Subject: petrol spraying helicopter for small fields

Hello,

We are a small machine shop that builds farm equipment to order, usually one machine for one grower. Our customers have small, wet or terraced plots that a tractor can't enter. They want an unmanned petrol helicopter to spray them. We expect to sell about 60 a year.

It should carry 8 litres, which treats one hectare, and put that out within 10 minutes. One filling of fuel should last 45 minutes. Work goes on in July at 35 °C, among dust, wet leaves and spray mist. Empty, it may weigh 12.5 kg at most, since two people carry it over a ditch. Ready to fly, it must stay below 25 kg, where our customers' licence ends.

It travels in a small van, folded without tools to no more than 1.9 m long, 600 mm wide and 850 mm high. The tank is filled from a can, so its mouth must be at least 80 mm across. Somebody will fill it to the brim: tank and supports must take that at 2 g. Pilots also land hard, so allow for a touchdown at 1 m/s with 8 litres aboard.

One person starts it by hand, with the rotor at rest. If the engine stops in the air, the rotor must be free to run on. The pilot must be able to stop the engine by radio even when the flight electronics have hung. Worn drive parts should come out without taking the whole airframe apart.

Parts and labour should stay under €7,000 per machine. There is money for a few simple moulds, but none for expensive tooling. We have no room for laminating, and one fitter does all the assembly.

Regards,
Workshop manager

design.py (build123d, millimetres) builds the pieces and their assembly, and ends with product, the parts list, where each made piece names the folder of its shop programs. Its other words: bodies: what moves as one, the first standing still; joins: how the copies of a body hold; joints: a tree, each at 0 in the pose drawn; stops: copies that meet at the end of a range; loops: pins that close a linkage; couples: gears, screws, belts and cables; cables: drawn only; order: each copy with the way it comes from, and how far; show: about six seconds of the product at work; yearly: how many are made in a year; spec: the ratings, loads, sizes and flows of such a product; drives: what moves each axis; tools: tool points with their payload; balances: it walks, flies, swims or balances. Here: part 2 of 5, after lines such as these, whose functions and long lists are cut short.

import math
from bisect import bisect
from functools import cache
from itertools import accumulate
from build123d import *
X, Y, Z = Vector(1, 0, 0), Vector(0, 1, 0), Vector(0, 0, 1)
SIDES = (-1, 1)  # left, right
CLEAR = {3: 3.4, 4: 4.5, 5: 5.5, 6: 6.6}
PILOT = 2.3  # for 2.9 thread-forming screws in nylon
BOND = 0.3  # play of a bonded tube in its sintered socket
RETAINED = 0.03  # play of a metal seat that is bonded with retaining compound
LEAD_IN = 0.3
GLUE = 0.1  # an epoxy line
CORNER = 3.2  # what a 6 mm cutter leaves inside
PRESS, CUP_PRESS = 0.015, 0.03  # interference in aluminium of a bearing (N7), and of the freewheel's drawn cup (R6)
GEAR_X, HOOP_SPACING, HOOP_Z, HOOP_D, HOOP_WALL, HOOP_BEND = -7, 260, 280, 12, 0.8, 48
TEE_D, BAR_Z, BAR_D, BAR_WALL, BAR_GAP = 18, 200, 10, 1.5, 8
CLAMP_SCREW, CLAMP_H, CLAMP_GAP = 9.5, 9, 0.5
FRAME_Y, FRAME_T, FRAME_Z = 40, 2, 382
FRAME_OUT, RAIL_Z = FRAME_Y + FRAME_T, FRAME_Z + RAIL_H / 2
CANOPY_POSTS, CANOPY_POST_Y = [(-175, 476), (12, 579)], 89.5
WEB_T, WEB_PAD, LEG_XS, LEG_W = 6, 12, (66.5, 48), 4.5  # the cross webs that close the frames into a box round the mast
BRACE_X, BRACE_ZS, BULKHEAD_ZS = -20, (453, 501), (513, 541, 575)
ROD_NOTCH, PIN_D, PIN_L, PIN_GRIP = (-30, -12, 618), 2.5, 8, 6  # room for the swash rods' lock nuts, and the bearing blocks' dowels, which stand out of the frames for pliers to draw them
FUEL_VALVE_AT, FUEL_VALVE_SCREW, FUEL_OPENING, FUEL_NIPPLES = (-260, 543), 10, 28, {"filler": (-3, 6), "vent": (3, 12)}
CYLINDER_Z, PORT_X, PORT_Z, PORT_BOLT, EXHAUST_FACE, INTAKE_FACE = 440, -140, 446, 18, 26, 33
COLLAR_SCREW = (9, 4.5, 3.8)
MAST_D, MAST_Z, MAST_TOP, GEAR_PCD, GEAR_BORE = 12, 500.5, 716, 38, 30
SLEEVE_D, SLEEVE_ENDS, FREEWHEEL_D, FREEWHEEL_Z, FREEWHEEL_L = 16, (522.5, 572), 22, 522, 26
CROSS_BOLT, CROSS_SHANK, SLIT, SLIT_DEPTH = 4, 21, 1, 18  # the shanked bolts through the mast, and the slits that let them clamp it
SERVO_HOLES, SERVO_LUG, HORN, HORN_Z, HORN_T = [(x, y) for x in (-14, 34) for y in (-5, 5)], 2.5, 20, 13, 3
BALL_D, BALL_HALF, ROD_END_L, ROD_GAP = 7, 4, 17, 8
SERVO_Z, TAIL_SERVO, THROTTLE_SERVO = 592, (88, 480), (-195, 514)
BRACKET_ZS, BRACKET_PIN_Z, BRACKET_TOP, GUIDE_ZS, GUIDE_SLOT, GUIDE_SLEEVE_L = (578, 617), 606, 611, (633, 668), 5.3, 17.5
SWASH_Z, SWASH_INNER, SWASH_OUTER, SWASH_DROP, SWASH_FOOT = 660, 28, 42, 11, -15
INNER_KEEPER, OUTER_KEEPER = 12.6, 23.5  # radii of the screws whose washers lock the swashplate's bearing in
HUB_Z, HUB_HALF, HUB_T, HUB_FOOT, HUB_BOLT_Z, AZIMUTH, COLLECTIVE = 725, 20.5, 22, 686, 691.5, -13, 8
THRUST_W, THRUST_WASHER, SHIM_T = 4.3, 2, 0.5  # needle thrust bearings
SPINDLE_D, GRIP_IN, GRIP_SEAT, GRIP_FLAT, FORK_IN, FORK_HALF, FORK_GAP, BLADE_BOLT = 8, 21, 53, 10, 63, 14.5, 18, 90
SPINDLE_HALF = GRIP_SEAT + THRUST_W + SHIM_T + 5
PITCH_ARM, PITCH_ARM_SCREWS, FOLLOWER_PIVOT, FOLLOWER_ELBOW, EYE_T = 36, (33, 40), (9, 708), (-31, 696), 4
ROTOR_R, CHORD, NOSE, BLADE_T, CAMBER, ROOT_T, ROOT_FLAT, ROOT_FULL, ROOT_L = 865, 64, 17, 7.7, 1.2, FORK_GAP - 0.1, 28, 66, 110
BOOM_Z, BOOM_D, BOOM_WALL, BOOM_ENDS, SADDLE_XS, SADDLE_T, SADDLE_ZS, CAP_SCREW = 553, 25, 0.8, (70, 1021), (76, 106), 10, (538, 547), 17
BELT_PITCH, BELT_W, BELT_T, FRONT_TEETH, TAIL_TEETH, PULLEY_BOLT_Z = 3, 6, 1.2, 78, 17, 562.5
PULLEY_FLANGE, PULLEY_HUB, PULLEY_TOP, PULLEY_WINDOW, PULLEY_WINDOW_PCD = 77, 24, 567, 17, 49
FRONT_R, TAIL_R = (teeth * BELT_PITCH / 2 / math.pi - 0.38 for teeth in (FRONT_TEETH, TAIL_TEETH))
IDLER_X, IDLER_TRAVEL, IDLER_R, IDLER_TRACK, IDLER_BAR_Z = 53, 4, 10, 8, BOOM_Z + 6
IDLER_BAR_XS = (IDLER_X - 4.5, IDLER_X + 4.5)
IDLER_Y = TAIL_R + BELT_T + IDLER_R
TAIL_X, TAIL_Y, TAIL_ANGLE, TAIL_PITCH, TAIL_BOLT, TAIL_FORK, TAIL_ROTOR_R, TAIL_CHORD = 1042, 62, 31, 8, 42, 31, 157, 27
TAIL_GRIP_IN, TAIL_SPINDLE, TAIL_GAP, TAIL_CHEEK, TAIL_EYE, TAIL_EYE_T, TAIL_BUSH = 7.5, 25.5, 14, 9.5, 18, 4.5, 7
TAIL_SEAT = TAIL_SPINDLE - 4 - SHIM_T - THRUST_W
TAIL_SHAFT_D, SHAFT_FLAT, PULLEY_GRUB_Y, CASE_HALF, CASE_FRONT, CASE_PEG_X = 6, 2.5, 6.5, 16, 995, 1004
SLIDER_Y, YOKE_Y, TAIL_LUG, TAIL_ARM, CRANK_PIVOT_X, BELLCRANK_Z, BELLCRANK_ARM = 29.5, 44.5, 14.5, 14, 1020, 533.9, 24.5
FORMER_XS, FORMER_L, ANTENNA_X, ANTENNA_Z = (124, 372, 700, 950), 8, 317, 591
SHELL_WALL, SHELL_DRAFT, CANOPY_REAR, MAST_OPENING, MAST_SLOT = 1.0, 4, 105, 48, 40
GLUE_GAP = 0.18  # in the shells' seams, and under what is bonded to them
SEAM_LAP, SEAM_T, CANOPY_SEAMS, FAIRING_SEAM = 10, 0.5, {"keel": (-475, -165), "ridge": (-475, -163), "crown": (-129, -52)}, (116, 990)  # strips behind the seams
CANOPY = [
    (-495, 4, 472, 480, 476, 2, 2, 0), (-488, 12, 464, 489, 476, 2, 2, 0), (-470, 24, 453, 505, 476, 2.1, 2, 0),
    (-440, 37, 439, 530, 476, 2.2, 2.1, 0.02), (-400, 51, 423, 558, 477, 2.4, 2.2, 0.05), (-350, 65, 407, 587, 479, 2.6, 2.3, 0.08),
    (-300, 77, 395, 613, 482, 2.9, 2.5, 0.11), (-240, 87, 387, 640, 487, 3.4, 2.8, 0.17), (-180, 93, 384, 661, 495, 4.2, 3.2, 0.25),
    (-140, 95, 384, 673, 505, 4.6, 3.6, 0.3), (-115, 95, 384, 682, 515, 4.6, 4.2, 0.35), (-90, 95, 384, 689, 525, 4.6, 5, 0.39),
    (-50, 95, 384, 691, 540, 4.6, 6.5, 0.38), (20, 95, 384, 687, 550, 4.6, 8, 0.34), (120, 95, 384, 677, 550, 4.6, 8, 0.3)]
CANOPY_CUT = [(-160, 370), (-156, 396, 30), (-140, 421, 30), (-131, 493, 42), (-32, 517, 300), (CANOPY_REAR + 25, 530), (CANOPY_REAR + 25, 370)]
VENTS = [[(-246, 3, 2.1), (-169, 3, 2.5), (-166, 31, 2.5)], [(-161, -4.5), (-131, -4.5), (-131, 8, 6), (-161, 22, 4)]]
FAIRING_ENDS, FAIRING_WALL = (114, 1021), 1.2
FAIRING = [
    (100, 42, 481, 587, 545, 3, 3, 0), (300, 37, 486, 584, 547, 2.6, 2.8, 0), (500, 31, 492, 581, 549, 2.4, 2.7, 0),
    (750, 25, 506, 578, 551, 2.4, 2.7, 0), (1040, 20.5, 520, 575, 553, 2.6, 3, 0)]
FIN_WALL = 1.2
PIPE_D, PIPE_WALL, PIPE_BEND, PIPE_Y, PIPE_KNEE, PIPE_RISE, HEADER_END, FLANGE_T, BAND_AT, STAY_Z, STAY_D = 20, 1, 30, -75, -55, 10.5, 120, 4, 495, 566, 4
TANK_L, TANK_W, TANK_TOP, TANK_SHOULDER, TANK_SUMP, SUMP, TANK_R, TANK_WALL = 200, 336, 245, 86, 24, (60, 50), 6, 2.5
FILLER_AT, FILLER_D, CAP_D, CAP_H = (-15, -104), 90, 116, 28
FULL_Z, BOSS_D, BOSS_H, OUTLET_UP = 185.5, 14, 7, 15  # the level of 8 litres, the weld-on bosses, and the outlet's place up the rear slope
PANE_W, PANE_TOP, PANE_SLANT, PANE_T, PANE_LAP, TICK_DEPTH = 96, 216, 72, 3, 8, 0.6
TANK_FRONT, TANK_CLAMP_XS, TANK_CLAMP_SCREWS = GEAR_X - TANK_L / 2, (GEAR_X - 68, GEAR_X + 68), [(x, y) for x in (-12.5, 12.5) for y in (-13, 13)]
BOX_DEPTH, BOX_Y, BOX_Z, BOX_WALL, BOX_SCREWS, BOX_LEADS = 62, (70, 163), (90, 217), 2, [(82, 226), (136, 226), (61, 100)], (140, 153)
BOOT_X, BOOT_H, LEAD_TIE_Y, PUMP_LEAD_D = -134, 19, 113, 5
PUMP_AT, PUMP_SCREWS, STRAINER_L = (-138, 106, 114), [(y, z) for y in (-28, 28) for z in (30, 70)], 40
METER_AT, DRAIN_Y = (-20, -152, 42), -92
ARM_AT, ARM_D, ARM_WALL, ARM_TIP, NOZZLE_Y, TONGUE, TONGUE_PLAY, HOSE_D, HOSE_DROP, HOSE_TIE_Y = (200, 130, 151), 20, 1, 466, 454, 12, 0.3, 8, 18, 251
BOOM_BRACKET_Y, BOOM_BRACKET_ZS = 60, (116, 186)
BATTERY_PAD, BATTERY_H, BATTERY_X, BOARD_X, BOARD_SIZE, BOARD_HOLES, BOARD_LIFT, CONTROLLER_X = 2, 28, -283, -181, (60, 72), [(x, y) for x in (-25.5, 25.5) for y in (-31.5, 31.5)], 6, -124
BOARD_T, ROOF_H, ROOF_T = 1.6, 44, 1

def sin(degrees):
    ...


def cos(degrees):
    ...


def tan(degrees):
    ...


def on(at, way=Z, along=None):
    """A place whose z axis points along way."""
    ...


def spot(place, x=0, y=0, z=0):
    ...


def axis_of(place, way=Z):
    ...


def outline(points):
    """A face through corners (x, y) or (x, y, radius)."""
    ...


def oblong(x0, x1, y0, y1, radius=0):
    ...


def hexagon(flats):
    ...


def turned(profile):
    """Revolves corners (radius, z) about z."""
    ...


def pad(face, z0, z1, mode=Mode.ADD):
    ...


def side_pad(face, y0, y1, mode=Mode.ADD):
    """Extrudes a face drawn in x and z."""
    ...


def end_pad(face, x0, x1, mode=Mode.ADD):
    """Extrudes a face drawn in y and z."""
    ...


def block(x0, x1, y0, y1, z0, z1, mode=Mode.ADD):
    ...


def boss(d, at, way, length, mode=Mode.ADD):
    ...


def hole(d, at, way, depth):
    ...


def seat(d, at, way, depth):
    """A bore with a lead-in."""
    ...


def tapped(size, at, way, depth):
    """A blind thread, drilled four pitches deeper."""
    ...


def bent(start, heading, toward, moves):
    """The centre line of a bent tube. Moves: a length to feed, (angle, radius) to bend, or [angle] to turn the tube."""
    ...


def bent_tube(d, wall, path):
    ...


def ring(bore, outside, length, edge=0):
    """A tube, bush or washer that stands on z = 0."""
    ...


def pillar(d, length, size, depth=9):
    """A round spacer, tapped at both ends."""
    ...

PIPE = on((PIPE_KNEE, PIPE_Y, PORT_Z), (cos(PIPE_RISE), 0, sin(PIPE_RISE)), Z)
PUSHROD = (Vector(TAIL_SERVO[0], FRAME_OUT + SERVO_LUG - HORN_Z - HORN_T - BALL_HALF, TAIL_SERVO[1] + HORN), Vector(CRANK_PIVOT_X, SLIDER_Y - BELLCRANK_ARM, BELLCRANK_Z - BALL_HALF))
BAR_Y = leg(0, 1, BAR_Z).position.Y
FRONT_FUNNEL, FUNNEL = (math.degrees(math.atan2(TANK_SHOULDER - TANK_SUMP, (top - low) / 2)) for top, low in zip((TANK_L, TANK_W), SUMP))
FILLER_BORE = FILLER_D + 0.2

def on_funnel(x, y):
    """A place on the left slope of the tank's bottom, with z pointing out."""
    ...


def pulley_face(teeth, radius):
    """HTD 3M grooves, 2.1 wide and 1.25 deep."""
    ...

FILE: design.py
def make_front_pulley(slit=True):
    """Slit from window to window, so that the bolt closes the hub"""
    bolt, top, hub = PULLEY_BOLT_Z - BOOM_Z, PULLEY_TOP - BOOM_Z, PULLEY_HUB / 2
    with BuildPart() as pulley:
        pad(pulley_face(FRONT_TEETH, FRONT_R), -3.5, 3.5)
        boss(PULLEY_FLANGE, (0, 0, -4.5), Z, 1)
        pad(oblong(-hub, hub, -hub, hub, 6), 3.5, top)
        seat(SLEEVE_D, (0, 0, top), -Z, top + 5)
        with PolarLocations(PULLEY_WINDOW_PCD / 2, 6):
            Cylinder(PULLEY_WINDOW / 2, 10, mode=Mode.SUBTRACT)
        hole(CROSS_BOLT, (0, -hub, bolt), Y, PULLEY_HUB)
        if slit:
            block(-PULLEY_WINDOW_PCD / 2, PULLEY_WINDOW_PCD / 2, -SLIT / 2, SLIT / 2, -5, top, Mode.SUBTRACT)
    return pulley.part


def make_front_flange():
    hub = PULLEY_HUB / 2 + 0.2
    with BuildPart() as flange:
        with BuildSketch():
            Circle(PULLEY_FLANGE / 2)
            add(oblong(-hub, hub, -hub, hub, 6.2), mode=Mode.SUBTRACT)
            with PolarLocations(PULLEY_WINDOW_PCD / 2, 6):
                Circle(PULLEY_WINDOW / 2, mode=Mode.SUBTRACT)
        extrude(amount=1)
    return flange.part


# ---------------------------------------------------------------- Swashplate and head


INNER_KEEPERS = [(INNER_KEEPER * cos(a), INNER_KEEPER * sin(a), SWASH_FOOT) for a in range(45, 360, 120)]
OUTER_KEEPERS = [(OUTER_KEEPER * cos(a), OUTER_KEEPER * sin(a), SWASH_FOOT) for a in range(0, 360, 120)]


def make_swash_inner():
    """Takes the centre ball, and a 6806 bearing outside"""
    reach = SWASH_INNER - BALL_HALF
    with BuildPart() as inner:
        with BuildSketch(Plane.XY.offset(-5)):
            Circle(18)
            with PolarLocations(0, 2, angular_range=180):
                Rectangle(2 * reach, 9)
            fillet(vertices().filter_by(lambda v: math.hypot(v.X, v.Y) < 19), 3.2)
        extrude(amount=10)
        boss(33, (0, 0, SWASH_FOOT + 7), Z, 3)
        boss(30 + PRESS, (0, 0, SWASH_FOOT), Z, 7)
        seat(22 - PRESS, (0, 0, 5), -Z, 8.5)
        hole(20, (0, 0, SWASH_FOOT), Z, 20)
        for at in INNER_KEEPERS:
            tapped(3, at, Z, 7)
        for a in range(0, 360, 90):
            tapped(3, (reach * cos(a), reach * sin(a), 0), (-cos(a), -sin(a), 0), 7)
    return inner.part


def make_swash_outer():
    reach = SWASH_OUTER - BALL_HALF
    with BuildPart() as outer:
        with BuildSketch(Plane.XY.offset(SWASH_FOOT)):
            Circle(24)
            with PolarLocations(reach / 2, 3):
                Rectangle(reach, 9)
            fillet(vertices().filter_by(lambda v: math.hypot(v.X, v.Y) < 25), 4.5)
        extrude(amount=9)
        seat(42 - PRESS, (0, 0, SWASH_FOOT), Z, 7)
        hole(39, (0, 0, SWASH_FOOT), Z, 9)
        for at in OUTER_KEEPERS:
            hole(3, at, Z, 9)
        for a in (-120, 120, 0):
            tapped(3, (reach * cos(a), reach * sin(a), -SWASH_DROP), (-cos(a), -sin(a), 0), 8)
    return outer.part


def make_guide_sleeve():
    """Runs in the bracket's slot, and keeps its screw's head behind the bracket at full tilt"""
    return ring(3.1, 5, GUIDE_SLEEVE_L)


def make_swash_bracket():
    """The upper cross web, dowelled to both frames. It carries the rear servo, and the slot that keeps the swashplate from turning.
    Lies flat: its x is the aircraft's y and its y the aircraft's z"""
    (low, high), (floor, tip), slot, post = BRACKET_ZS, GUIDE_ZS, GUIDE_SLOT / 2, FRAME_Y - WEB_PAD
    half = [(FRAME_Y, low - 4), (FRAME_Y, high + 4), (post, high + 4, 1), (post, BRACKET_TOP, CORNER), (8, BRACKET_TOP, CORNER), (6.5, tip, 1), (slot, tip, 1), (slot, floor, 2.1)]
    with BuildPart() as bracket:
        with BuildSketch(Plane.XY.offset(-WEB_T / 2)):
            add(outline(half + [(-p[0], *p[1:]) for p in half[::-1]]))
            add(oblong(HORN - 30.6, HORN + 10.6, SERVO_Z - 10.6, SERVO_Z + 10.6, 2.1), mode=Mode.SUBTRACT)
            add(oblong(-34, -19, SERVO_Z - 9, SERVO_Z + 9, 4), mode=Mode.SUBTRACT)  # for two leads
            with Locations(*[(HORN - x, SERVO_Z + y) for x, y in SERVO_HOLES]):
                Circle(1.5, mode=Mode.SUBTRACT)
        extrude(amount=WEB_T)
        for side in SIDES:
            hole(PIN_D, (side * FRAME_Y, BRACKET_PIN_Z, 0), X * -side, PIN_L)
            for z in BRACKET_ZS:
                tapped(3, (side * FRAME_Y, z, 0), X * -side, 7)
    return bracket.part


def make_rotor_hub(slit=True):
    """Its shanked bolt passes through the mast, and draws the slit foot onto it"""
    foot, bolt, pivot = HUB_FOOT - HUB_Z, HUB_BOLT_Z - HUB_Z, FOLLOWER_PIVOT[1] - HUB_Z
    with BuildPart() as hub:
        half = [(9.5, foot, 1), (14, -11, 3.2), (HUB_HALF, -11), (HUB_HALF, 11)]
        side_pad(outline(half + [(-p[0], *p[1:]) for p in half[::-1]]), -HUB_T / 2, HUB_T / 2)
        hole(SPINDLE_D + 2, (-HUB_HALF, 0, 0), X, 2 * HUB_HALF)
        seat(MAST_D, (0, 0, foot), Z, MAST_TOP - HUB_FOOT + 1)
        hole(CROSS_BOLT, (0, -HUB_T / 2, bolt), Y, HUB_T)
        if slit:
            block(-HUB_HALF, HUB_HALF, -SLIT / 2, SLIT / 2, foot, foot + SLIT_DEPTH, Mode.SUBTRACT)
        for side in SIDES:
            seat(14, (side * HUB_HALF, 0, 0), X * -side, 7)
            tapped(3, (-side * FOLLOWER_PIVOT[0], side * HUB_T / 2, pivot), Y * -side, 7)
    return hub.part


def make_spindle():
    return pillar(SPINDLE_D, 2 * SPINDLE_HALF, 5, 13)


GRIP_BORE = 16 - PRESS
GRIP_PROFILE = [(8.3, GRIP_IN), (10.5, GRIP_IN), (11, GRIP_IN + 0.5), (11, 52), (17, 68), (17, 94), (11.5, 104),
                (8.3, 104), (8.3, FORK_IN), (GRIP_BORE / 2, FORK_IN - 0.3), (GRIP_BORE / 2, GRIP_SEAT), (4.5, GRIP_SEAT), (4.5, GRIP_SEAT - 3), (6, GRIP_SEAT - 3), (6, GRIP_IN + 5),
                (GRIP_BORE / 2, GRIP_IN + 5), (GRIP_BORE / 2, GRIP_IN + 0.3)]


def make_blade_grip():
    """Lies along z, with the blade bolt along x and the leading edge toward +y. Its two 688 bearings stand 37 apart, with the thrust bearing between them."""
    half = [(FORK_GAP / 2, FORK_IN, 4.5), (FORK_GAP / 2, 102.5), (FORK_GAP / 2 + 1, 105), (FORK_GAP / 2 + 1, 120)]
    with BuildPart() as grip:
        turned(GRIP_PROFILE)
        block(-FORK_HALF, FORK_HALF, -GRIP_FLAT, GRIP_FLAT, 0, 110, Mode.INTERSECT)
        side_pad(outline(half + [(-p[0], *p[1:]) for p in half[::-1]]), -20, 20, Mode.SUBTRACT)
        hole(5.1, (-20, 0, BLADE_BOLT), X, 40)
        for z in PITCH_ARM_SCREWS:
            hole(3, (0, GRIP_FLAT, z), -Y, 5)
    return grip.part


def make_pitch_arm():
    with BuildPart() as arm:
        out = GRIP_FLAT + 4
        pad(outline([(45, GRIP_FLAT), (45, out, 1), (28.2, out, 3.2), (14, PITCH_ARM + 4, 2), (BALL_HALF, PITCH_ARM + 4), (BALL_HALF, PITCH_ARM - 4), (21.5, 17, 3.2), (21.5, GRIP_FLAT)]), -4, 4)
        hole(3, (BALL_HALF, PITCH_ARM, 0), X, 14)
        for x in PITCH_ARM_SCREWS:
            hole(CLEAR[3], (x, out, 0), -Y, 4)
    return arm.part


FOLLOWER_L = math.dist(FOLLOWER_PIVOT, FOLLOWER_ELBOW)
FOLLOWER_BOSS = HUB_T / 2 + EYE_T / 2


def make_follower_arm():
    with BuildPart() as arm:
        with BuildSketch():
            with Locations((FOLLOWER_L / 2, 0)):
                SlotCenterToCenter(FOLLOWER_L, 9)
        extrude(amount=EYE_T)
        boss(7, (FOLLOWER_L, 0, 0), Z, FOLLOWER_BOSS)
        hole(5, (0, 0, 0), Z, EYE_T)
        tapped(3, (FOLLOWER_L, 0, FOLLOWER_BOSS), -Z, 7)
    return arm.part


def make_pivot_bush():
    with BuildPart() as bush:
        turned([(1.55, 0), (2.28, 0), (2.48, 0.2), (2.48, EYE_T + 0.2), (3.5, EYE_T + 0.2), (3.5, EYE_T + 1), (1.55, EYE_T + 1)])
    return bush.part


def airfoil(chord, nose, thick, tail=0.8, camber=0.0):
    """Points of a NACA section, from the trailing edge over the top, round the nose at -x and back. Its camber lies well forward, which keeps the pitching moment small."""
    shape = lambda u: 5 * (0.2969 * u ** 0.5 - 0.126 * u - 0.3516 * u ** 2 + 0.2843 * u ** 3 - 0.1036 * u ** 4)
    rows = [(u * chord - nose, camber * 9.5 * u * (1 - u) ** 3, thick * shape(u) + tail / 2 * u ** 2) for u in (1, 0.8, 0.6, 0.45, 0.3, 0.2, 0.12, 0.06, 0.025, 0.008)]
    return [(x, middle + half) for x, middle, half in rows] + [(-nose, 0)] + [(x, middle - half) for x, middle, half in rows[::-1]]


def foil_face(points):
    points = [Vector(*p) for p in points]
    return Face(Wire([Edge.make_spline(points), Edge.make_line(points[-1], points[0])]))


def make_main_blade():
    """Moulded carbon composite, bought in matched pairs. The span runs along x from the bolt, and the leading edge lies toward -y."""
    tip, trail, back = ROTOR_R - BLADE_BOLT, CHORD - NOSE, 16
    foils = [(ROOT_FLAT - 4, (NOSE + back - 1, NOSE - 0.5, ROOT_T - 3, 11)), (ROOT_FULL, (CHORD, NOSE, 11, 1.6, CAMBER / 2)), *[(x, (CHORD, NOSE, BLADE_T, 0.8, CAMBER)) for x in (ROOT_L, tip + 2)]]
    with BuildPart() as blade:
        loft([Pos(x, 0, 0) * (Plane.YZ * foil_face(airfoil(*foil))) for x, foil in foils], ruled=True)
        pad(outline([(0, trail + 2), (tip - 8, trail + 2), (tip, trail - 12, 12), (tip, 10 - NOSE, 12), (tip - 14, -NOSE - 2), (0, -NOSE - 2)]), -10, 10, Mode.INTERSECT)
        pad(outline([(-13, back, 9), (ROOT_FLAT, back, 2), (ROOT_FLAT, -NOSE - 2.5, 3), (-13, -NOSE - 2.5, 14)]), -ROOT_T / 2, ROOT_T / 2)
        hole(5.1, (0, 0, -10), Z, 20)
    return blade.part


# ---------------------------------------------------------------- Boom and tail


def make_boom():
    with BuildPart() as boom:
        add(ring(BOOM_D - 2 * BOOM_WALL, BOOM_D, BOOM_ENDS[1] - BOOM_ENDS[0]))
        hole(3.2, (-BOOM_D, 0, CASE_PEG_X - BOOM_ENDS[0]), X, 2 * BOOM_D)
    return boom.part


def make_boom_saddle(bulkhead=False):
    """The boom lies along z. The front saddle is a bulkhead, which carries the rotor's side force down past the main gear"""
    low, post, screws = SADDLE_ZS[0] - BOOM_Z - 4, FRAME_Y - WEB_PAD, [z - BOOM_Z for z in (BULKHEAD_ZS if bulkhead else SADDLE_ZS)]
    foot, head = screws[0] - 4, screws[-1] + 4
    half = [(post, low, 4.2), (post, foot, 1), (FRAME_Y, foot), (FRAME_Y, head), (post, head, 1), (post, -CLAMP_GAP, 4.2)] if bulkhead else [(FRAME_Y, low), (FRAME_Y, -CLAMP_GAP)]
    with BuildPart() as saddle:
        pad(outline(half + [(-p[0], *p[1:]) for p in half[::-1]]), -SADDLE_T / 2, SADDLE_T / 2)
        hole(BOOM_D, (0, 0, -SADDLE_T / 2), Z, SADDLE_T)
        for side in SIDES:
            hole(7, (side * 24.5, low / 2, -SADDLE_T / 2), Z, SADDLE_T)
            tapped(3, (side * CAP_SCREW, -CLAMP_GAP, 0), -Y, 8)
            for y in screws:
                tapped(3, (side * FRAME_Y, y, 0), X * -side, 8)
    return saddle.part


def make_boom_cap():
    with BuildPart() as cap:
        half = [(22, CLAMP_GAP), (22, 9, 1), (12.3, 9, 2.1), (9.5, 16, 5)]
        pad(outline(half + [(-p[0], *p[1:]) for p in half[::-1]]), -SADDLE_T / 2, SADDLE_T / 2)
        hole(BOOM_D, (0, 0, -SADDLE_T / 2), Z, SADDLE_T)
        for side in SIDES:
            hole(CLEAR[3], (side * CAP_SCREW, 9, 0), -Y, 9)
    return cap.part


def make_idler_bar():
    """Slid forward in the frames' slots, it tensions the belt without moving the boom"""
    drop = IDLER_BAR_Z - BOOM_Z - 2.5
    with BuildPart() as bar:
        block(-8, 8, -FRAME_Y, FRAME_Y, 0, 8)
        hole(10, (0, 0, 0), Z, 8)
        for side in SIDES:
            boss(6.5, (0, side * IDLER_Y, 0), -Z, drop)
            hole(4, (0, side * IDLER_Y, -drop), Z, 8 + drop)
            for x in IDLER_BAR_XS:
                tapped(3, (x - IDLER_X, side * FRAME_Y, 4), Y * -side, 8)
    return bar.part


def make_idler_roller():
    """Its flanges keep the belt off the bar; a 624 bearing is pressed in from below"""
    track, rim, bore = IDLER_TRACK / 2, IDLER_R + 2, (13 - PRESS) / 2
    with BuildPart() as roller:
        turned([(bore + LEAD_IN, -track - 1), (rim, -track - 1), (rim, -track), (IDLER_R, -track), (IDLER_R, track), (rim, track), (rim, track + 1),
                (5.75, track + 1), (5.75, 2.5), (bore, 2.5), (bore, LEAD_IN - track - 1)])
    return roller.part


def make_tail_case():
    """The tail shaft lies along y through the origin, in two 686 bearings."""
    front, pivot, under = CASE_FRONT - TAIL_X, CRANK_PIVOT_X - TAIL_X, BELLCRANK_Z + EYE_T + 0.1 - BOOM_Z
    with BuildPart() as case:
        side_pad(outline([(front, under), (6, under, 10), (24, 0, 3), (6, -under, 10), (front, -under)]), -CASE_HALF, CASE_HALF)
        block(pivot - 5, pivot + 5, CASE_HALF, SLIDER_Y + 5, under, under + 7)
        pad(oblong(-13, 40, -10, 10, 4.2), -20, 20, Mode.SUBTRACT)
        seat(BOOM_D + 0.1, (front, 0, 0), X, BOOM_ENDS[1] - CASE_FRONT)
        hole(22, (front, 0, 0), X, -front - 12)
        hole(11, (0, -CASE_HALF, 0), Y, 2 * CASE_HALF)
        hole(3, (pivot, SLIDER_Y, under), Z, 7)
        for side in SIDES:
            seat(13 - PRESS, (0, side * CASE_HALF, 0), Y * -side, 5)
            hole(3, (CASE_PEG_X - TAIL_X, side * CASE_HALF, 0), Y * -side, 5)
    return case.part


def shaft_flats():
    """Under the set screws of the pulley and the hub."""
    return [oblong(-6, 6, z - 2.5, z + 2.5) for z in (PULLEY_GRUB_Y, TAIL_Y)]


def make_tail_shaft():
    with BuildPart() as shaft:
        add(Pos(0, 0, -19) * ring(0, TAIL_SHAFT_D, TAIL_Y + 26, LEAD_IN))
        for z in (-CASE_HALF - 0.95, CASE_HALF + 0.05):
            add(Pos(0, 0, z) * ring(5, 7, 0.9), mode=Mode.SUBTRACT)  # for a DIN 6799 clip
        for flat in shaft_flats():
            side_pad(flat, -TAIL_SHAFT_D, -SHAFT_FLAT, Mode.SUBTRACT)
    return shaft.part


def make_tail_pulley():
    with BuildPart() as pulley:
        pad(pulley_face(TAIL_TEETH, TAIL_R), -3.5, 3.5)
        boss(19, (0, 0, -9.5), Z, 6)
        seat(TAIL_SHAFT_D, (0, 0, 3.5), -Z, 13)
        hole(3, (9.5, 0, -PULLEY_GRUB_Y), -X, 8)
    return pulley.part


def make_pulley_flange():
    return ring(TAIL_SHAFT_D + 0.1, 19, 2, LEAD_IN)


def make_tail_hub():
    """Lies along z; the tail shaft passes along x"""
    with BuildPart() as hub:
        half = [(0, TAIL_SPINDLE), (2.2, TAIL_SPINDLE), (2.5, TAIL_SPINDLE - 0.3), (2.5, TAIL_GRIP_IN), (3.5, TAIL_GRIP_IN), (3.5, 7), (6, 7), (7, 6)]
        turned(half + [(r, -z) for r, z in half[::-1]])
        hole(TAIL_SHAFT_D, (-8, 0, 0), X, 16)
        hole(3, (0, 8, 0), -Y, 8)
        for side in SIDES:
            tapped(3, (0, 0, side * TAIL_SPINDLE), Z * -side, 7)
    return hub.part


def tail_fork_gap():
    return Rot(0, 0, -TAIL_PITCH) * oblong(-TAIL_GAP / 2, TAIL_GAP / 2, -22, 22)


def make_tail_grip():
    """Lies along z, with its lug on +y. The fork is wider than the bearings' bore, which leaves its cheeks whole."""
    pitched, lug, end = Rot(0, 0, -TAIL_PITCH), TAIL_ARM - BALL_HALF, TAIL_BOLT + 6
    half = [(TAIL_CHEEK, 4.5, 2), (TAIL_CHEEK, -4.5, 2), (3.5, -8.2, 5)]
    with BuildPart() as grip:
        corners = [(*tuple(spot(pitched, x, y))[:2], r) for x, y, r in half + [(-x, y, r) for x, y, r in half[::-1]]]
        pad(outline(corners + [(-3, lug, 1), (3, lug, 1)]), TAIL_GRIP_IN, end)
        pad(tail_fork_gap(), TAIL_FORK, end, Mode.SUBTRACT)
        seat(13 - PRESS, (0, 0, TAIL_GRIP_IN), Z, 4)
        hole(11, (0, 0, TAIL_GRIP_IN), Z, 4.5)
        hole(6, (0, 0, TAIL_GRIP_IN), Z, 10)
        seat(13 - PRESS, (0, 0, TAIL_FORK), -Z, TAIL_FORK - TAIL_SEAT)
        hole(3, (0, lug, TAIL_LUG), -Y, 8)
        hole(3.1, spot(pitched, -TAIL_CHEEK, 0, TAIL_BOLT), axis_of(pitched, X), 2 * TAIL_CHEEK)
    return grip.part


def make_tail_blade():
    """Paired by weight within 0.05 g."""
    tip, eye = TAIL_ROTOR_R - TAIL_BOLT, TAIL_EYE / 2
    with BuildPart() as blade:
        pad(outline([(-eye, -eye, eye - 0.5), (5, -eye, 10), (13, -6), (13, 6), (5, eye, 10), (-eye, eye, eye - 0.5)]), -TAIL_EYE_T / 2, TAIL_EYE_T / 2)
        sections = [Pos(x, 0, 0) * (Plane.YZ * foil_face(airfoil(*foil))) for x, foil in ((10, (13, 6.5, 3.8, 2)), (26, (TAIL_CHORD, 8, 3.2, 0.9)), (tip, (TAIL_CHORD, 8, 2.2, 0.9)))]
        loft(sections, ruled=True)
        hole(TAIL_BUSH, (0, 0, -TAIL_EYE_T / 2), Z, TAIL_EYE_T)
    return blade.part


TAIL_BUSH_TOP = TAIL_GAP / 2 - 0.05


def make_tail_bush():
    """Two of them fill the fork and carry the bolt from cheek to cheek"""
    r, face = (TAIL_BUSH - 0.05) / 2, TAIL_EYE_T / 2
    with BuildPart() as bush:
        turned([(1.55, 0.05), (r - LEAD_IN, 0.05), (r, 0.05 + LEAD_IN), (r, face), (5, face), (5, TAIL_BUSH_TOP - 0.6), (4.4, TAIL_BUSH_TOP), (1.55, TAIL_BUSH_TOP)])
    return bush.part


def make_slider_sleeve():
    collar, top, r = YOKE_Y - SLIDER_Y - 3, YOKE_Y - SLIDER_Y + 3, (8 - RETAINED) / 2
    with BuildPart() as sleeve:
        turned([(3.015, -3.5), (r - 0.3, -3.5), (r, -3.2), (r, 2.5), (5, 2.5), (5, collar), (r, collar), (r, top - 0.3), (r - 0.3, top), (3.015, top)])
    return sleeve.part


def make_slider_yoke():
    face = TAIL_LUG - EYE_T / 2 - 0.1
    with BuildPart() as yoke:
        half = [(7, 5, 3.2), (face, TAIL_ARM - 4.5), (face, TAIL_ARM + 3.5), (2, TAIL_ARM + 3.5, 2), (-1, 7, 3.2), (-7, 7, 4)]
        pad(outline(half + [(-p[0], -p[1], *p[2:]) for p in half]), -3, 3)
        seat(8, (0, 0, 3), -Z, 6)
        for side in SIDES:
            hole(3, (side * face, side * TAIL_ARM, 0), X * -side, 14)
    return yoke.part


def make_slider_ring():
    """Takes a 688 bearing"""
    with BuildPart() as piece:
        with BuildSketch(Plane.XY.offset(-3.5)):
            Circle(9.5)
            add(oblong(0, 14, -3.5, 3.5))
            fillet(vertices().filter_by(lambda v: 0 < v.X < 10), 3.2)
        extrude(amount=6.5)
        seat(16 + RETAINED, (0, 0, 3), -Z, 5.5)
        hole(14, (0, 0, -3.5), Z, 6)
        hole(3, (14, 0, 0), -X, 6.5)
    return piece.part


def make_bellcrank():
    reach = TAIL_X - CRANK_PIVOT_X
    with BuildPart() as crank:
        pad(outline([(-4.5, 5.2, 4.4), (-4.5, -BELLCRANK_ARM - 4.5, 4.4), (4.5, -BELLCRANK_ARM - 4.5, 4.4), (4.5, -5.2, 6), (reach + 5.2, -5.2, 5), (reach + 5.2, 5.2, 5)]), 0, EYE_T)
        hole(5, (0, 0, 0), Z, EYE_T)
        hole(7, (reach, 0, 0), Z, EYE_T)
        hole(3, (0, -BELLCRANK_ARM, 0), Z, EYE_T)
    return crank.part


PUSHROD_L = round((PUSHROD[1] - PUSHROD[0]).length - 2 * ROD_END_L - 4)


def make_tail_pushrod():
    return ring(3.2, 5, PUSHROD_L)




def row_at(rows, along):
    """The row at a share of the way from the first to the last, on curves that never overshoot the given rows."""
    steps = [math.hypot(b[0] - a[0], max(abs(v - u) for u, v in zip(a[1:4], b[1:4]))) for a, b in zip(rows, rows[1:])]
    rates = [[(v - u) / h for u, v in zip(a, b)] for a, b, h in zip(rows, rows[1:], steps)]
    slopes = [rates[0], *([2 * p * q / (p + q) if p * q > 0 else 0 for p, q in zip(a, b)] for a, b in zip(rates, rates[1:])), rates[-1]]
    s, k = along * sum(steps), 0
    while k < len(steps) - 1 and s > steps[k]:
        s, k = s - steps[k], k + 1
    t, h = s / steps[k], steps[k]
    return [(1 + 2 * t) * (1 - t) ** 2 * a + t * (1 - t) ** 2 * h * p + t * t * (3 - 2 * t) * b + t * t * (t - 1) * h * q for a, b, p, q in zip(rows[k], rows[k + 1], slopes[k], slopes[k + 1])]


def rib(row, count=20):
    """Evenly spaced points on the right half of a section, from the keel to the ridge."""
    x, half, low, high, waist, under, over, lean = row
    fine = []
    for k in range(601):
        t = 180 * (k / 600 - 0.5)
        n, reach = (over, high - waist) if t > 0 else (under, low - waist)
        rise = abs(sin(t)) ** (2 / n)
        y = half * max(cos(t), 0) ** (2 / n) * (1 - lean * rise ** 2 * (t > 0)) * (0 < k < 600)
        fine.append((y, waist + rise * (reach - math.copysign(y * tan(SHELL_DRAFT), reach))))
    run = [0, *accumulate(map(math.dist, fine, fine[1:]))]
    fine = [Vector(x, *p) for p in fine]
    spots = [(bisect(run, s := run[-1] * k / count) - 1, s) for k in range(1, count)]
    return [fine[0], *(fine[i] + (fine[i + 1] - fine[i]) * ((s - run[i]) / (run[i + 1] - run[i])) for i, s in spots), fine[-1]]


def hull(rows, count, inset=0.0, past=0.0):
    """The right half of a shell's body, so far inside its skin and reaching so far past the seam."""
    ribs, wires = [rib(row_at(rows, k / (count - 1))) for k in range(count)], []
    for k, points in enumerate(ribs):
        ends, last = [Vector(0, 1, tan(SHELL_DRAFT)), Vector(0, -1, tan(SHELL_DRAFT))], len(points) - 1
        moved = []
        for j, point in enumerate(points):
            across = (ends[j > 0] if j in (0, last) else points[j + 1] - points[j - 1]).normalized()
            inward = Z * (1 if j == 0 else -1) if j in (0, last) else Vector(0, -across.Z, across.Y)
            ahead = ribs[min(k + 1, count - 1)][j] - ribs[max(k - 1, 0)][j]
            moved.append(point + inward * (inset * math.hypot(1, ahead.dot(inward) / ahead.X)) + X * (inset * (k == 0)))
        step = (points[1] - points[0]).length
        edges = [Edge.make_spline(moved, [way.normalized() * step for way in ends], parameters=list(range(last + 1)), scale=False)]
        keel, ridge = moved[0] - ends[0] * past, moved[-1] + ends[1] * past
        skirt = [(moved[-1], ridge), (ridge, keel), (keel, moved[0])] if past else [(ridge, keel)]
        wires.append(Wire(edges + [Edge.make_line(*pair) for pair in skirt]))
    return Solid.make_loft(wires)


@cache
def canopy_body(inset=0.0, past=0.0):
    return hull(CANOPY, 44, inset, past)


@cache
def fairing_body(inset=0.0, past=0.0):
    return hull(FAIRING, 12, inset, past)


def mast_opening():
    """Open to the rear, so that the canopy draws off forward past the head"""
    half = [(-MAST_OPENING, MAST_OPENING, MAST_OPENING), (20, MAST_OPENING, 40), (50, MAST_SLOT, 40), (CANOPY_REAR + 25, MAST_SLOT)]
    return outline(half + [(p[0], -p[1], *p[2:]) for p in half[::-1]])

@cache
def canopy_half():
    with BuildPart() as canopy:
        add(canopy_body())
        add(canopy_body(SHELL_WALL, 2), mode=Mode.SUBTRACT)
        block(-510, 130, -5, GLUE_GAP / 2, 360, 710, Mode.SUBTRACT)
        block(CANOPY_REAR, CANOPY_REAR + 30, -5, 110, 360, 710, Mode.SUBTRACT)
        side_pad(outline(CANOPY_CUT), -5, 110, Mode.SUBTRACT)
        pad(mast_opening(), 655, 710, Mode.SUBTRACT)
        for vent in VENTS:
            pad(outline(vent), 610, 700, Mode.SUBTRACT)
        for x, z in CANOPY_POSTS:
            hole(8, (x, 110, z), -Y, 30)
    return canopy.part


def fuel_opening():
    """Drawn in x and z; the filling hoses reach the fuel valve through it"""
    return Pos(*FUEL_VALVE_AT) * Face(Wire.make_circle(FUEL_OPENING / 2))


def make_canopy(side):
    with BuildPart() as canopy:
        if side < 0:
            add(canopy_half().mirror(Plane.XZ))
        else:
            add(canopy_half())
            side_pad(fuel_opening(), FRAME_OUT, 110, Mode.SUBTRACT)
    return canopy.part


def seam_strip(body, wall, ends, heights):
    """Bonded behind a seam: it lines up the two halves, and makes a lap of the butt joint"""
    with BuildPart() as strip:
        block(*ends, 0, SEAM_LAP, *heights)
        add(body(wall + GLUE, 2), mode=Mode.INTERSECT)
        add(body(wall + GLUE + SEAM_T, 4), mode=Mode.SUBTRACT)
        if body is canopy_body:
            for vent in VENTS:
                pad(outline(vent), 610, 700, Mode.SUBTRACT)
        mirror(about=Plane.XZ)
        if body is fairing_body:
            hole(6, (*LEAD_HOLE, 595), -Z, 20)
    return strip.part


STAY = (Vector(FORMER_XS[1], -14, STAY_Z), Vector(spot(PIPE, z=BAND_AT).X, PIPE_Y, STAY_Z))
STAY_WAY = (STAY[1] - STAY[0]).normalized()
LEAD_HOLE = (235, -9)


def fairing_end(side):
    """What is cut away for the tail case, and on the right for the bellcrank"""
    x = FAIRING_ENDS[1]
    notch = [(x, 549), (1008, 549, 4.5), (1008, 528, 4.5), (x, 528)] * (side > 0)
    return outline([(x, 500), (1060, 500), (1060, 600), (x, 600), *notch])


def make_fairing(side):
    with BuildPart() as fairing:
        add(fairing_body())
        add(fairing_body(FAIRING_WALL, 2), mode=Mode.SUBTRACT)
        block(90, 1060, -5, GLUE_GAP / 2, 470, 600, Mode.SUBTRACT)
        block(90, FAIRING_ENDS[0], -5, 60, 470, 600, Mode.SUBTRACT)
        side_pad(fairing_end(side), -5, 60, Mode.SUBTRACT)
        if side < 0:
            add(fairing.part.mirror(Plane.XZ), mode=Mode.REPLACE)
            hole(STAY_D + 1, STAY[0], STAY_WAY, 40)
            hole(6, (*LEAD_HOLE, 595), -Z, 20)
    return fairing.part


def seat_on_fairing():
    """Cuts a foot to the fairing's skin, with room for the glue."""
    half = fairing_body(-GLUE_GAP, 2)
    add(half, mode=Mode.SUBTRACT)
    add(half.mirror(Plane.XZ), mode=Mode.SUBTRACT)


def fin_section(rows, z, inset=0.0):
    root, tip = rows
    _, lead, trail, thick = (a + (b - a) * (z - root[0]) / (tip[0] - root[0]) for a, b in zip(root, tip))
    return Pos(lead + 2 * inset, 0, z) * foil_face(airfoil(trail - lead - 7 * inset, 0, thick - 2 * inset, tail=2.4 - 1.2 * inset))


def make_fin(rows):
    """Hollow, on a solid foot that is bonded to the fairing."""
    (root, _, _, _), (tip, _, _, _) = rows
    way = math.copysign(1, tip - root)
    with BuildPart() as fin:
        loft([fin_section(rows, z) for z in (root, tip)], ruled=True)
        loft([fin_section(rows, z, FIN_WALL) for z in (root + 17 * way, tip - 1.5 * way)], ruled=True, mode=Mode.SUBTRACT)
        seat_on_fairing()
        for x in (952, 968):
            hole(5, (x, 0, root), Z * way, 19)  # lets the powder out
    return fin.part


def pushrod_at(x):
    return PUSHROD[0] + (PUSHROD[1] - PUSHROD[0]) * ((x - PUSHROD[0].X) / (PUSHROD[1].X - PUSHROD[0].X))


def make_former(number):
    """Carries the fairing on the boom and guides the pushrod"""
    x = FORMER_XS[number]
    x0, x1 = x - FORMER_L / 2, x + FORMER_L / 2
    with BuildPart() as former:
        for inset, front, mode in ((FAIRING_WALL + 0.15, x0, Mode.ADD), (FAIRING_WALL + 2.2, x0 + 2, Mode.SUBTRACT)):
            half = fairing_body(inset) & Solid.make_box(x1 - front, 100, 200, Plane((front, -10, 450)))
            add(half.solid().fuse(half.solid().mirror(Plane.XZ)), mode=mode)
        with BuildPart(mode=Mode.SUBTRACT):  # for the seam strips
            block(x0, x1, 0, SEAM_LAP + 0.3, 450, 650)
            add(fairing_body(FAIRING_WALL + SEAM_T + 2 * GLUE, 2), mode=Mode.SUBTRACT)
            mirror(about=Plane.XZ)
        boss(BOOM_D + 4, (x0, 0, BOOM_Z), X, FORMER_L)
        if number == 1:
            boss(STAY_D + 4, STAY[0] - STAY_WAY * 3, STAY_WAY, 19)
            hole(STAY_D + BOND, STAY[0], STAY_WAY, 40)
        seat(BOOM_D + BOND, (x0, 0, BOOM_Z), X, FORMER_L)
        hole(7 if number in (1, 2) else 9, pushrod_at(x) - X * 6, X, 12)
        if number == 0:
            hole(10, (x0, -20, 569), X, FORMER_L)
    return former.part


def make_antenna_bracket():
    with BuildPart() as bracket:
        pad(oblong(ANTENNA_X - 24, ANTENNA_X + 24, -11, 11, 5), ANTENNA_Z - 14, ANTENNA_Z - 3)
        revolve(Pos(ANTENNA_X, 0, ANTENNA_Z) * (Plane.XZ * outline([(0, -4), (10, -4), (30, -2.5), (30, 0), (0, 0)])), Axis((ANTENNA_X, 0, 0), Z))
        seat_on_fairing()
    return bracket.part


# ---------------------------------------------------------------- Exhaust

KNEE = PIPE_BEND * tan(PIPE_RISE / 2)
HEADER_PATH = ((PORT_X, -EXHAUST_FACE, PORT_Z), -Y, X, [-PIPE_Y - EXHAUST_FACE - PIPE_BEND, (90, PIPE_BEND), PIPE_KNEE - PORT_X - PIPE_BEND - KNEE, [90], (PIPE_RISE, PIPE_BEND), HEADER_END - KNEE])


def make_header():
    return bent_tube(PIPE_D, PIPE_WALL, bent(*HEADER_PATH))


def make_header_flange():
    with BuildPart() as flange:
        with BuildSketch():
            add(outline([(0, PORT_BOLT + 13, 7), (-19, 0, 14), (0, -PORT_BOLT - 13, 7), (19, 0, 14)]))
            Circle(PIPE_D / 2 + 0.1, mode=Mode.SUBTRACT)
            with Locations((0, -PORT_BOLT), (0, PORT_BOLT)):
                Circle(CLEAR[5] / 2, mode=Mode.SUBTRACT)
        extrude(amount=FLANGE_T)
    return flange.part


STAY_L = round((STAY[1] - STAY[0]).length + 5)


def make_pipe_stay():
    return ring(0, STAY_D, STAY_L)


# ---------------------------------------------------------------- Sprayer


def tank_body(inset=0.0):
    """A box over a funnel, with sharp edges."""
    with BuildPart() as body:
        for size, sump, slope, extrude_as, mode in zip((TANK_L, TANK_W), SUMP, (FRONT_FUNNEL, FUNNEL), (side_pad, end_pad), (Mode.ADD, Mode.INTERSECT)):
            half = [(sump / 2 - inset * tan(slope / 2), TANK_SUMP + inset), (size / 2 - inset, TANK_SHOULDER + inset * tan(45 - slope / 2)), (size / 2 - inset, TANK_TOP - inset)]
            extrude_as(outline(half + [(-u, z) for u, z in half[::-1]]), -200, 200, mode)
    return body.part


TANK_BOSSES = [
    *[on((x + dx, side * TANK_W / 2, BAR_Z + dz), Y * side) for side in SIDES for x in TANK_CLAMP_XS for dx, dz in TANK_CLAMP_SCREWS],
    *[on((TANK_FRONT, y, z), -X) for y, z in BOX_SCREWS],
    *[on_funnel(METER_AT[0] + dx, METER_AT[1]) for dx in (-24, 24)],
    *[on((TANK_FRONT + TANK_L, side * BOOM_BRACKET_Y, z), X) for side in SIDES for z in BOOM_BRACKET_ZS]]
DRAIN = on_funnel(GEAR_X - 12, DRAIN_Y)
PICKUP = on((GEAR_X + SUMP[0] / 2 + OUTLET_UP * cos(FRONT_FUNNEL), 0, TANK_SUMP + OUTLET_UP * sin(FRONT_FUNNEL)), (sin(FRONT_FUNNEL), 0, -cos(FRONT_FUNNEL)), Y)


def spray_tank_skin(inset=0.0):
    return Pos(GEAR_X, 0, 0) * tank_body(TANK_R).solid().offset_3d([], TANK_R - inset)


def level_window():
    """The opening behind the pane, drawn in y and z."""
    return oblong(PANE_LAP - PANE_W / 2, PANE_W / 2 - PANE_LAP, TANK_SHOULDER - (PANE_SLANT - PANE_LAP) * sin(FRONT_FUNNEL), PANE_TOP - PANE_LAP, 11)


def make_spray_tank():
    """Edges of R6 for the mould"""
    with BuildPart() as tank:
        add(spray_tank_skin())
        add(spray_tank_skin(TANK_WALL), mode=Mode.SUBTRACT)
        hole(FILLER_BORE, (*FILLER_AT, TANK_TOP), -Z, 5)
        end_pad(level_window(), TANK_FRONT, TANK_FRONT + PANE_SLANT - 15, Mode.SUBTRACT)
        for place in (DRAIN, PICKUP):
            hole(12, spot(place, z=1), -axis_of(place), 6)
    return tank.part


PANE_BEND = 90 - FRONT_FUNNEL
LITRE = 1e6 / (TANK_L - 2 * TANK_WALL) / (TANK_W - 2 * TANK_WALL)
PANE_TICKS = [(PANE_TOP - FULL_Z + k * LITRE, 10 if k % 2 else 20) for k in range(7)]  # place and length, from 8 litres down to 2


def pane_profile(out=0.0, past=0.0):
    """Corners of the face that lies on the tank, or of one so far out from it."""
    knee = PANE_TOP - TANK_SHOULDER
    reach = PANE_SLANT * cos(PANE_BEND) + past
    return [(-past, out), (knee + out * tan(PANE_BEND / 2), out, TANK_R + out), (knee + reach, out / cos(PANE_BEND) - reach * tan(PANE_BEND))]


def pane_ticks():
    return [oblong(x - 0.6, x + 0.6, -length / 2, length / 2, 0.55) for x, length in PANE_TICKS]


def make_level_pane():
    """Translucent, and welded over the tank's window; x runs down from its top edge."""
    with BuildPart() as pane:
        side_pad(outline(pane_profile() + pane_profile(PANE_T)[::-1]), -PANE_W / 2, PANE_W / 2)
        for tick in pane_ticks():
            pad(tick, PANE_T - TICK_DEPTH, PANE_T, Mode.SUBTRACT)
    return pane.part


CLAMP_SEAT = 15


def make_tank_clamp():
    """Stands on the tank's bosses; the bar lies along x."""
    bar = BAR_Y - TANK_W / 2 - BOSS_H
    with BuildPart() as clamp:
        half = [(17, 0), (17, CLAMP_SEAT, 1), (8.5, CLAMP_SEAT), (8.5, bar + 8, 7)]
        for x in (-12.5, 12.5):
            end_pad(outline(half + [(-p[0], *p[1:]) for p in half[::-1]]), x - 4, x + 4)
            end_pad(oblong(-8, 8, 3, bar - 9, 3), x - 4, x + 4, Mode.SUBTRACT)
        block(-12, 12, -8, 8, 0, 2.5)
        hole(BAR_D + BOND, (-20, 0, bar), X, 40)
        for x, y in TANK_CLAMP_SCREWS:
            hole(CLEAR[3], (x, y, 0), Z, CLAMP_SEAT)
    return clamp.part


BOX_BACK = TANK_FRONT - 1
BOX_FRONT, PUMP_FOOT = BOX_BACK - BOX_DEPTH, PUMP_AT[0] - 22
LID_Y, LID_SCREWS = BOX_Y[1] - BOX_WALL, [(x, z) for x in (BOX_FRONT + 5, BOX_BACK - 5) for z in (BOX_Z[0] + 5, BOX_Z[1] - 5)]


def make_pump_box():
    (y0, y1), (z0, z1), (pump_x, pump_y, pump_z), ear = BOX_Y, BOX_Z, PUMP_AT, TANK_FRONT - BOSS_H
    with BuildPart() as box:
        end_pad(oblong(y0, y1 + 5, z0, z1, 3), BOX_FRONT, BOX_BACK)
        fillet(faces().sort_by(Axis.X)[0].edges(), 2)
        block(BOX_FRONT, BOX_BACK, LID_Y, y1 + 5, z0, z1, Mode.SUBTRACT)
        end_pad(oblong(y0 + 4, y1 - 19, z1 - 2, z1 + 16, 4), ear - 3, ear)
        end_pad(oblong(y0 - 16, y0 + 2, z0 + 2, z0 + 18, 4), ear - 3, ear)
        pad(oblong(BOX_FRONT + 6, BOX_FRONT + 26, y0 + 6, y0 + 26, 5), z0 - 9, z0)  # sump with the drip hole
        block(BOX_FRONT + BOX_WALL, BOX_BACK, y0 + BOX_WALL, y1, z0 + BOX_WALL, z1 - BOX_WALL, Mode.SUBTRACT)
        hole(12, (BOX_FRONT + 16, y0 + 16, z0 - 7), Z, 10)
        hole(4, (BOX_FRONT + 16, y0 + 16, z0 - 9), Z, 10)
        for y, z in BOX_SCREWS:
            hole(CLEAR[3], (ear, y, z), -X, 3)
        for y, z in PUMP_SCREWS:
            boss(8, (PUMP_FOOT, pump_y + y, pump_z + z), -X, PUMP_FOOT - BOX_FRONT - 1)
            hole(PILOT, (PUMP_FOOT, pump_y + y, pump_z + z), -X, 8)
        for x, z in LID_SCREWS:
            boss(8, (x, LID_Y, z), -Y, 11)
            hole(PILOT, (x, LID_Y, z), -Y, 9)
        hole(16, (pump_x, y0, pump_z), Y, BOX_WALL)
        for y in BOX_LEADS:
            hole(8, (BOOT_X, y, z1), -Z, BOX_WALL)
    return box.part


def make_box_lid():
    """The suction strainer is unscrewed through this side"""
    with BuildPart() as lid:
        with BuildSketch():
            add(outline([(BOX_FRONT, BOX_Z[0], 2), (BOX_BACK, BOX_Z[0], 1), (BOX_BACK, BOX_Z[1], 1), (BOX_FRONT, BOX_Z[1], 2)]))
            with Locations(*LID_SCREWS):
                Circle(CLEAR[3] / 2, mode=Mode.SUBTRACT)
            with Locations(PUMP_AT[::2]):
                Circle(8, mode=Mode.SUBTRACT)
        extrude(amount=BOX_WALL)
    return lid.part


def make_meter_bracket():
    x, y, z = METER_AT
    foot = on_funnel(x, y)
    with BuildPart() as bracket:
        block(x - 12, x + 12, y + 3, y + 13, z + 23, z + 42)
        extrude(foot * Pos(0, 0, 1) * oblong(-40, 40, -30, 30), -20, dir=axis_of(foot), mode=Mode.SUBTRACT)
        extrude(foot * Pos(0, 0, BOSS_H) * oblong(-30, 30, -8, 8, 5), 3, dir=axis_of(foot))
        block(x - 7, x + 7, y - 20, y + 3, z + 20, z + 42, Mode.SUBTRACT)
        hole(PILOT, (x, y + 3, z + 26.5), Y, 10)
        for dx in (-24, 24):
            hole(CLEAR[3], spot(foot, dx, z=BOSS_H), axis_of(foot), 3)
    return bracket.part


def make_boom_bracket():
    """Stands on the tank's rear wall and carries the centre tube"""
    back, (x, _, z), (low, high) = TANK_FRONT + TANK_L + BOSS_H, ARM_AT, BOOM_BRACKET_ZS
    with BuildPart() as bracket:
        end_pad(oblong(-8, 8, low - 6, high + 6, 5), back, back + 3)
        side_pad(outline([(back + 2, low + 6), (x, z - 10), (x, z + 10), (back + 2, high - 6)]), -3, 3)
        side_pad(outline([(back + 9, low + 15, 4), (x - 6, z, 4), (back + 9, high - 15, 4)]), -3, 3, Mode.SUBTRACT)
        boss(28, (x, -8, z), Y, 16)
        seat(ARM_D + BOND, (x, 8, z), -Y, 16)
        for screw in BOOM_BRACKET_ZS:
            hole(CLEAR[3], (back, 0, screw), X, 3)
    return bracket.part


def make_arm_hinge():
    """The fork of a folding arm, on the end of the centre tube; the origin is on the pivot."""
    with BuildPart() as hinge:
        pad(outline([(-14, -14, 2), (14, -14, 13), (14, 16), (-14, 16)]), -14, 14)
        boss(27, (0, 14, 0), Y, 26)
        block(-10, 20, -20, 10, -(TONGUE + TONGUE_PLAY) / 2, (TONGUE + TONGUE_PLAY) / 2, Mode.SUBTRACT)
        seat(ARM_D + BOND, (0, 40, 0), -Y, 24)
        hole(5.2, (0, 0, -14), Z, 28)
        for z in (-14, 11):  # the lower pocket keeps the lever's nut from turning
            pad(hexagon(8.3), z, z + 3, Mode.SUBTRACT)
    return hinge.part


def make_arm_root():
    """The arm lies along +x."""
    with BuildPart() as root:
        add(Pos(0, 0, -TONGUE / 2) * ring(0, 19, TONGUE, 0.8))
        block(0, 21, -10, 10, -TONGUE / 2, TONGUE / 2)
        boss(28, (20, 0, 0), X, 26)
        seat(ARM_D + BOND, (46, 0, 0), -X, 23)
        hole(5.2, (0, 0, -10), Z, 20)
    return root.part


def make_centre_tube():
    return ring(ARM_D - 2 * ARM_WALL, ARM_D, 2 * (ARM_AT[1] - 16))


def make_arm_tube():
    return ring(ARM_D - 2 * ARM_WALL, ARM_D, ARM_TIP - ARM_AT[1] - 23)


def make_nozzle_clamp():
    """The arm lies along y."""
    with BuildPart() as clamp:
        boss(34, (0, -11, 0), Y, 22)
        side_pad(oblong(8, 24, -8, 8, 2), -7, 7)
        boss(17, (0, 0, -22), Z, 10)
        for side in SIDES:
            seat(ARM_D, (0, side * 11, 0), Y * -side, 22)
        block(0, 25, -11, 11, -1.5, 1.5, Mode.SUBTRACT)
        hole(CLEAR[3], (19.5, 0, -12), Z, 24)
        for z in (-14, 8):
            hole(7, (19.5, 0, z), Z, 6)
        hole(9, (0, 0, -22), Z, 9)  # for a heat-set insert
    return clamp.part


def make_power_board():
    with BuildPart() as board:
        with BuildSketch():
            RectangleRounded(*BOARD_SIZE, 2)
            with Locations(*BOARD_HOLES):
                Circle(1.6, mode=Mode.SUBTRACT)
        extrude(amount=BOARD_T)
    return board.part


# ---------------------------------------------------------------- Standard parts

CAP_HEAD, NUT_SIZES = {3: (5.5, 2.5), 4: (7, 3), 5: (8.5, 4), 6: (10, 5)}, {3: (5.5, 2.4, 4), 4: (7, 3.2, 5), 5: (8, 4.7, 6.2), 8: (13, 6.8, 9.2)}


def shank(d, length):
    return [(0, -length), (0.38 * d, -length), (d / 2, 0.12 * d - length), (d / 2, 0)]


@cache
def cap_screw(size, length):
    head, key = CAP_HEAD[size]
    with BuildPart() as screw:
        turned(shank(size, length) + [(head / 2, 0), (head / 2, 0.9 * size), (0.45 * head, size), (0, size)])
        pad(hexagon(key), 0.45 * size, size, Mode.SUBTRACT)
    return screw.part


def cross_bolt():
    """Its ground shank fills both shear planes."""
    with BuildPart() as bolt:
        add(cap_screw(CROSS_BOLT, 30))
        add(Pos(0, 0, -CROSS_SHANK) * ring(CROSS_BOLT - 0.02, CROSS_BOLT + 1, CROSS_SHANK), mode=Mode.SUBTRACT)
    return bolt.part


@cache
def button_screw(size, length):
    with BuildPart() as screw:
        turned(shank(size, length) + [(0.95 * size, 0), (0.95 * size, 0.08 * size), (0.8 * size, 0.33 * size), (0.4 * size, 0.55 * size), (0, 0.55 * size)])
        pad(hexagon(0.62 * size), 0.2 * size, size, Mode.SUBTRACT)
    return screw.part


@cache
@cache
def tapping_screw(length):
    with BuildPart() as screw:
        turned([(0, -length), (0.3, -length), (1.45, 2.3 - length), (1.45, 0), (2.75, 0), (2.75, 1.4), (1.8, 2.4), (0, 2.4)])
        block(-1.4, 1.4, -0.35, 0.35, 1.2, 3, Mode.SUBTRACT)
        block(-0.35, 0.35, -1.4, 1.4, 1.2, 3, Mode.SUBTRACT)
    return screw.part


@cache
def set_screw(length):
    with BuildPart() as screw:
        turned(shank(3, length) + [(0, 0)])
        pad(hexagon(1.5), -1.5, 0, Mode.SUBTRACT)
    return screw.part


@cache
def studding(length):
    return revolved(shank(3, length) + [(0, 0)])


@cache
def lock_nut(size):
    flats, steel, high = NUT_SIZES[size]
    with BuildPart() as nut:
        pad(hexagon(flats), 0, steel)
        turned([(0, steel), (0.47 * flats, steel), (0.4 * flats, high), (0, high)])
        hole(size, (0, 0, 0), Z, high)
    return nut.part


def thin_nut():
    with BuildPart() as nut:
        pad(hexagon(5.5), 0, 1.5)
        hole(3, (0, 0, 0), Z, 1.5)
    return nut.part


@cache
def bearing(bore, outside, width):
    """The inner ring, and the outer ring with its seals."""
    a, b = bore / 2, outside / 2
    split, land = a + 0.32 * (b - a), b - 0.3 * (b - a)
    with BuildPart() as outer:
        turned([(split + 0.03, 0.3), (land, 0.3), (land, 0), (b, 0), (b, width), (land, width), (land, width - 0.3), (split + 0.03, width - 0.3)])
    return ring(bore, 2 * split, width), outer.part


@cache
def thrust_bearing(bore, outside, width):
    """The shaft washer on top, and the housing washer with the balls under it."""
    with BuildPart() as housing:
        a, b, relief = bore / 2 + 0.2, outside / 2, bore / 2 + 0.38 * (outside - bore) / 2
        turned([(relief, 0), (b, 0), (b, 0.3 * width), (b - 0.5, 0.3 * width), (b - 0.5, 0.7 * width), (a, 0.7 * width), (a, 0.3), (relief, 0.3)])
    return Pos(0, 0, 0.7 * width) * ring(bore, outside - 0.4, 0.3 * width), housing.part


@cache
def needle_thrust(bore, outside):
    """The shaft washer on top, and under it the needles with their own washer."""
    return Pos(0, 0, THRUST_W - THRUST_WASHER) * ring(bore, outside - 0.4, THRUST_WASHER), ring(bore + 0.4, outside, THRUST_W - THRUST_WASHER)


def revolved(profile):
    with BuildPart() as piece:
        turned(profile)
    return piece.part


def make_swash_ball(d=18, bore=MAST_D + 0.06, width=10):
    """Its bore is 12 E10, and runs dry on the mast."""
    with BuildPart() as ball:
        Sphere(d / 2)
        block(-d, d, -d, d, -width / 2, width / 2, Mode.INTERSECT)
        hole(bore, (0, 0, -d), Z, 2 * d)
    return ball.part


def make_swash_race():
    with BuildPart() as race:
        Cylinder(11, 7)
        Sphere(9.02, mode=Mode.SUBTRACT)
    return race.part


def make_link_ball():
    with BuildPart() as ball:
        Sphere(BALL_D / 2)
        Cylinder(2.2, 2 * BALL_HALF)
        hole(3.1, (0, 0, -BALL_HALF), Z, 2 * BALL_HALF)
    return ball.part


def make_rod_end(eye_at=0):
    """An eye round a ball on z, with a tapped shank along x, or with a plain eye on y at that distance."""
    with BuildPart() as end:
        Cylinder(5.25, 3)
        block(0, 9, -2, 2, -1.5, 1.5)
        if eye_at:
            block(8, eye_at, -EYE_T / 2, EYE_T / 2, -2, 2)
            boss(9, (eye_at, -EYE_T / 2, 0), Y, EYE_T)
            hole(5, (eye_at, -EYE_T / 2, 0), Y, EYE_T)
        else:
            boss(5.6, (6.5, 0, 0), X, ROD_END_L - 6.5)
            hole(3, (ROD_END_L, 0, 0), -X, ROD_END_L - 7)
        Sphere(BALL_D / 2 + 0.02, mode=Mode.SUBTRACT)
    return end.part


def make_ball_stud():
    with BuildPart() as stud:
        turned(shank(3, 5) + [(2.25, 0), (2.25, 0.5), (1.4, 0.5), (1.4, 2), (0, 2)])
        with Locations((0, 0, BOOM_Z - 14 - BELLCRANK_Z - EYE_T / 2)):
            Sphere(2.47)
        pad(hexagon(2), 3.6, 6, Mode.SUBTRACT)
    return stud.part


def make_ball_socket():
    with BuildPart() as socket:
        Cylinder(3.54, EYE_T - 1)
        Sphere(2.5, mode=Mode.SUBTRACT)
    return socket.part


def make_e_clip():
    with BuildPart() as clip:
        add(ring(5, 11, 0.7))
        pad(outline([(0, -2.05), (2, -2.05), (6, -3.5), (6, 3.5), (2, 2.05), (0, 2.05)]), 0, 1, Mode.SUBTRACT)
    return clip.part


def make_mast_collar():
    x, y, z = COLLAR_SCREW
    with BuildPart() as collar:
        turned([(6, 0), (7.5, 0), (7.5, 0.3), (13, 0.3), (13, 7.3), (6, 7.3)])
        block(0, 14, -0.6, 0.6, 0, 8, Mode.SUBTRACT)
        hole(CLEAR[3], (x, 0, z), Y, y)
        hole(5.8, (x, y, z), Y, 10)
        hole(3, (x, 0, z), -Y, 12)
    return collar.part


def make_servo():
    with BuildPart() as servo:
        pad(oblong(-10, 30, -10, 10, 1.5), -26.5, 10)
        pad(oblong(-17, 37, -9, 9, 1.5), 0, SERVO_LUG)
        boss(13, (0, 0, 10), Z, 1.2)
        hole(6.06, (0, 0, 4), Z, 8)
        for x, y in SERVO_HOLES:
            hole(3.2, (x, y, 0), Z, SERVO_LUG)
    return servo.part


def make_servo_horn():
    with BuildPart() as horn:
        pad(outline([(-6, -6, 5.5), (HORN + 4, -3.8, 3.6), (HORN + 4, 3.8, 3.6), (-6, 6, 5.5)]), HORN_Z, HORN_Z + HORN_T)
        turned([(0, 4.1), (3, 4.1), (3, 11.3), (4.5, 11.3), (4.5, HORN_Z), (2.7, HORN_Z), (2.7, HORN_Z + HORN_T + 1.2), (0, HORN_Z + HORN_T + 1.2)])
        hole(3, (HORN, 0, HORN_Z), Z, HORN_T)
    return horn.part
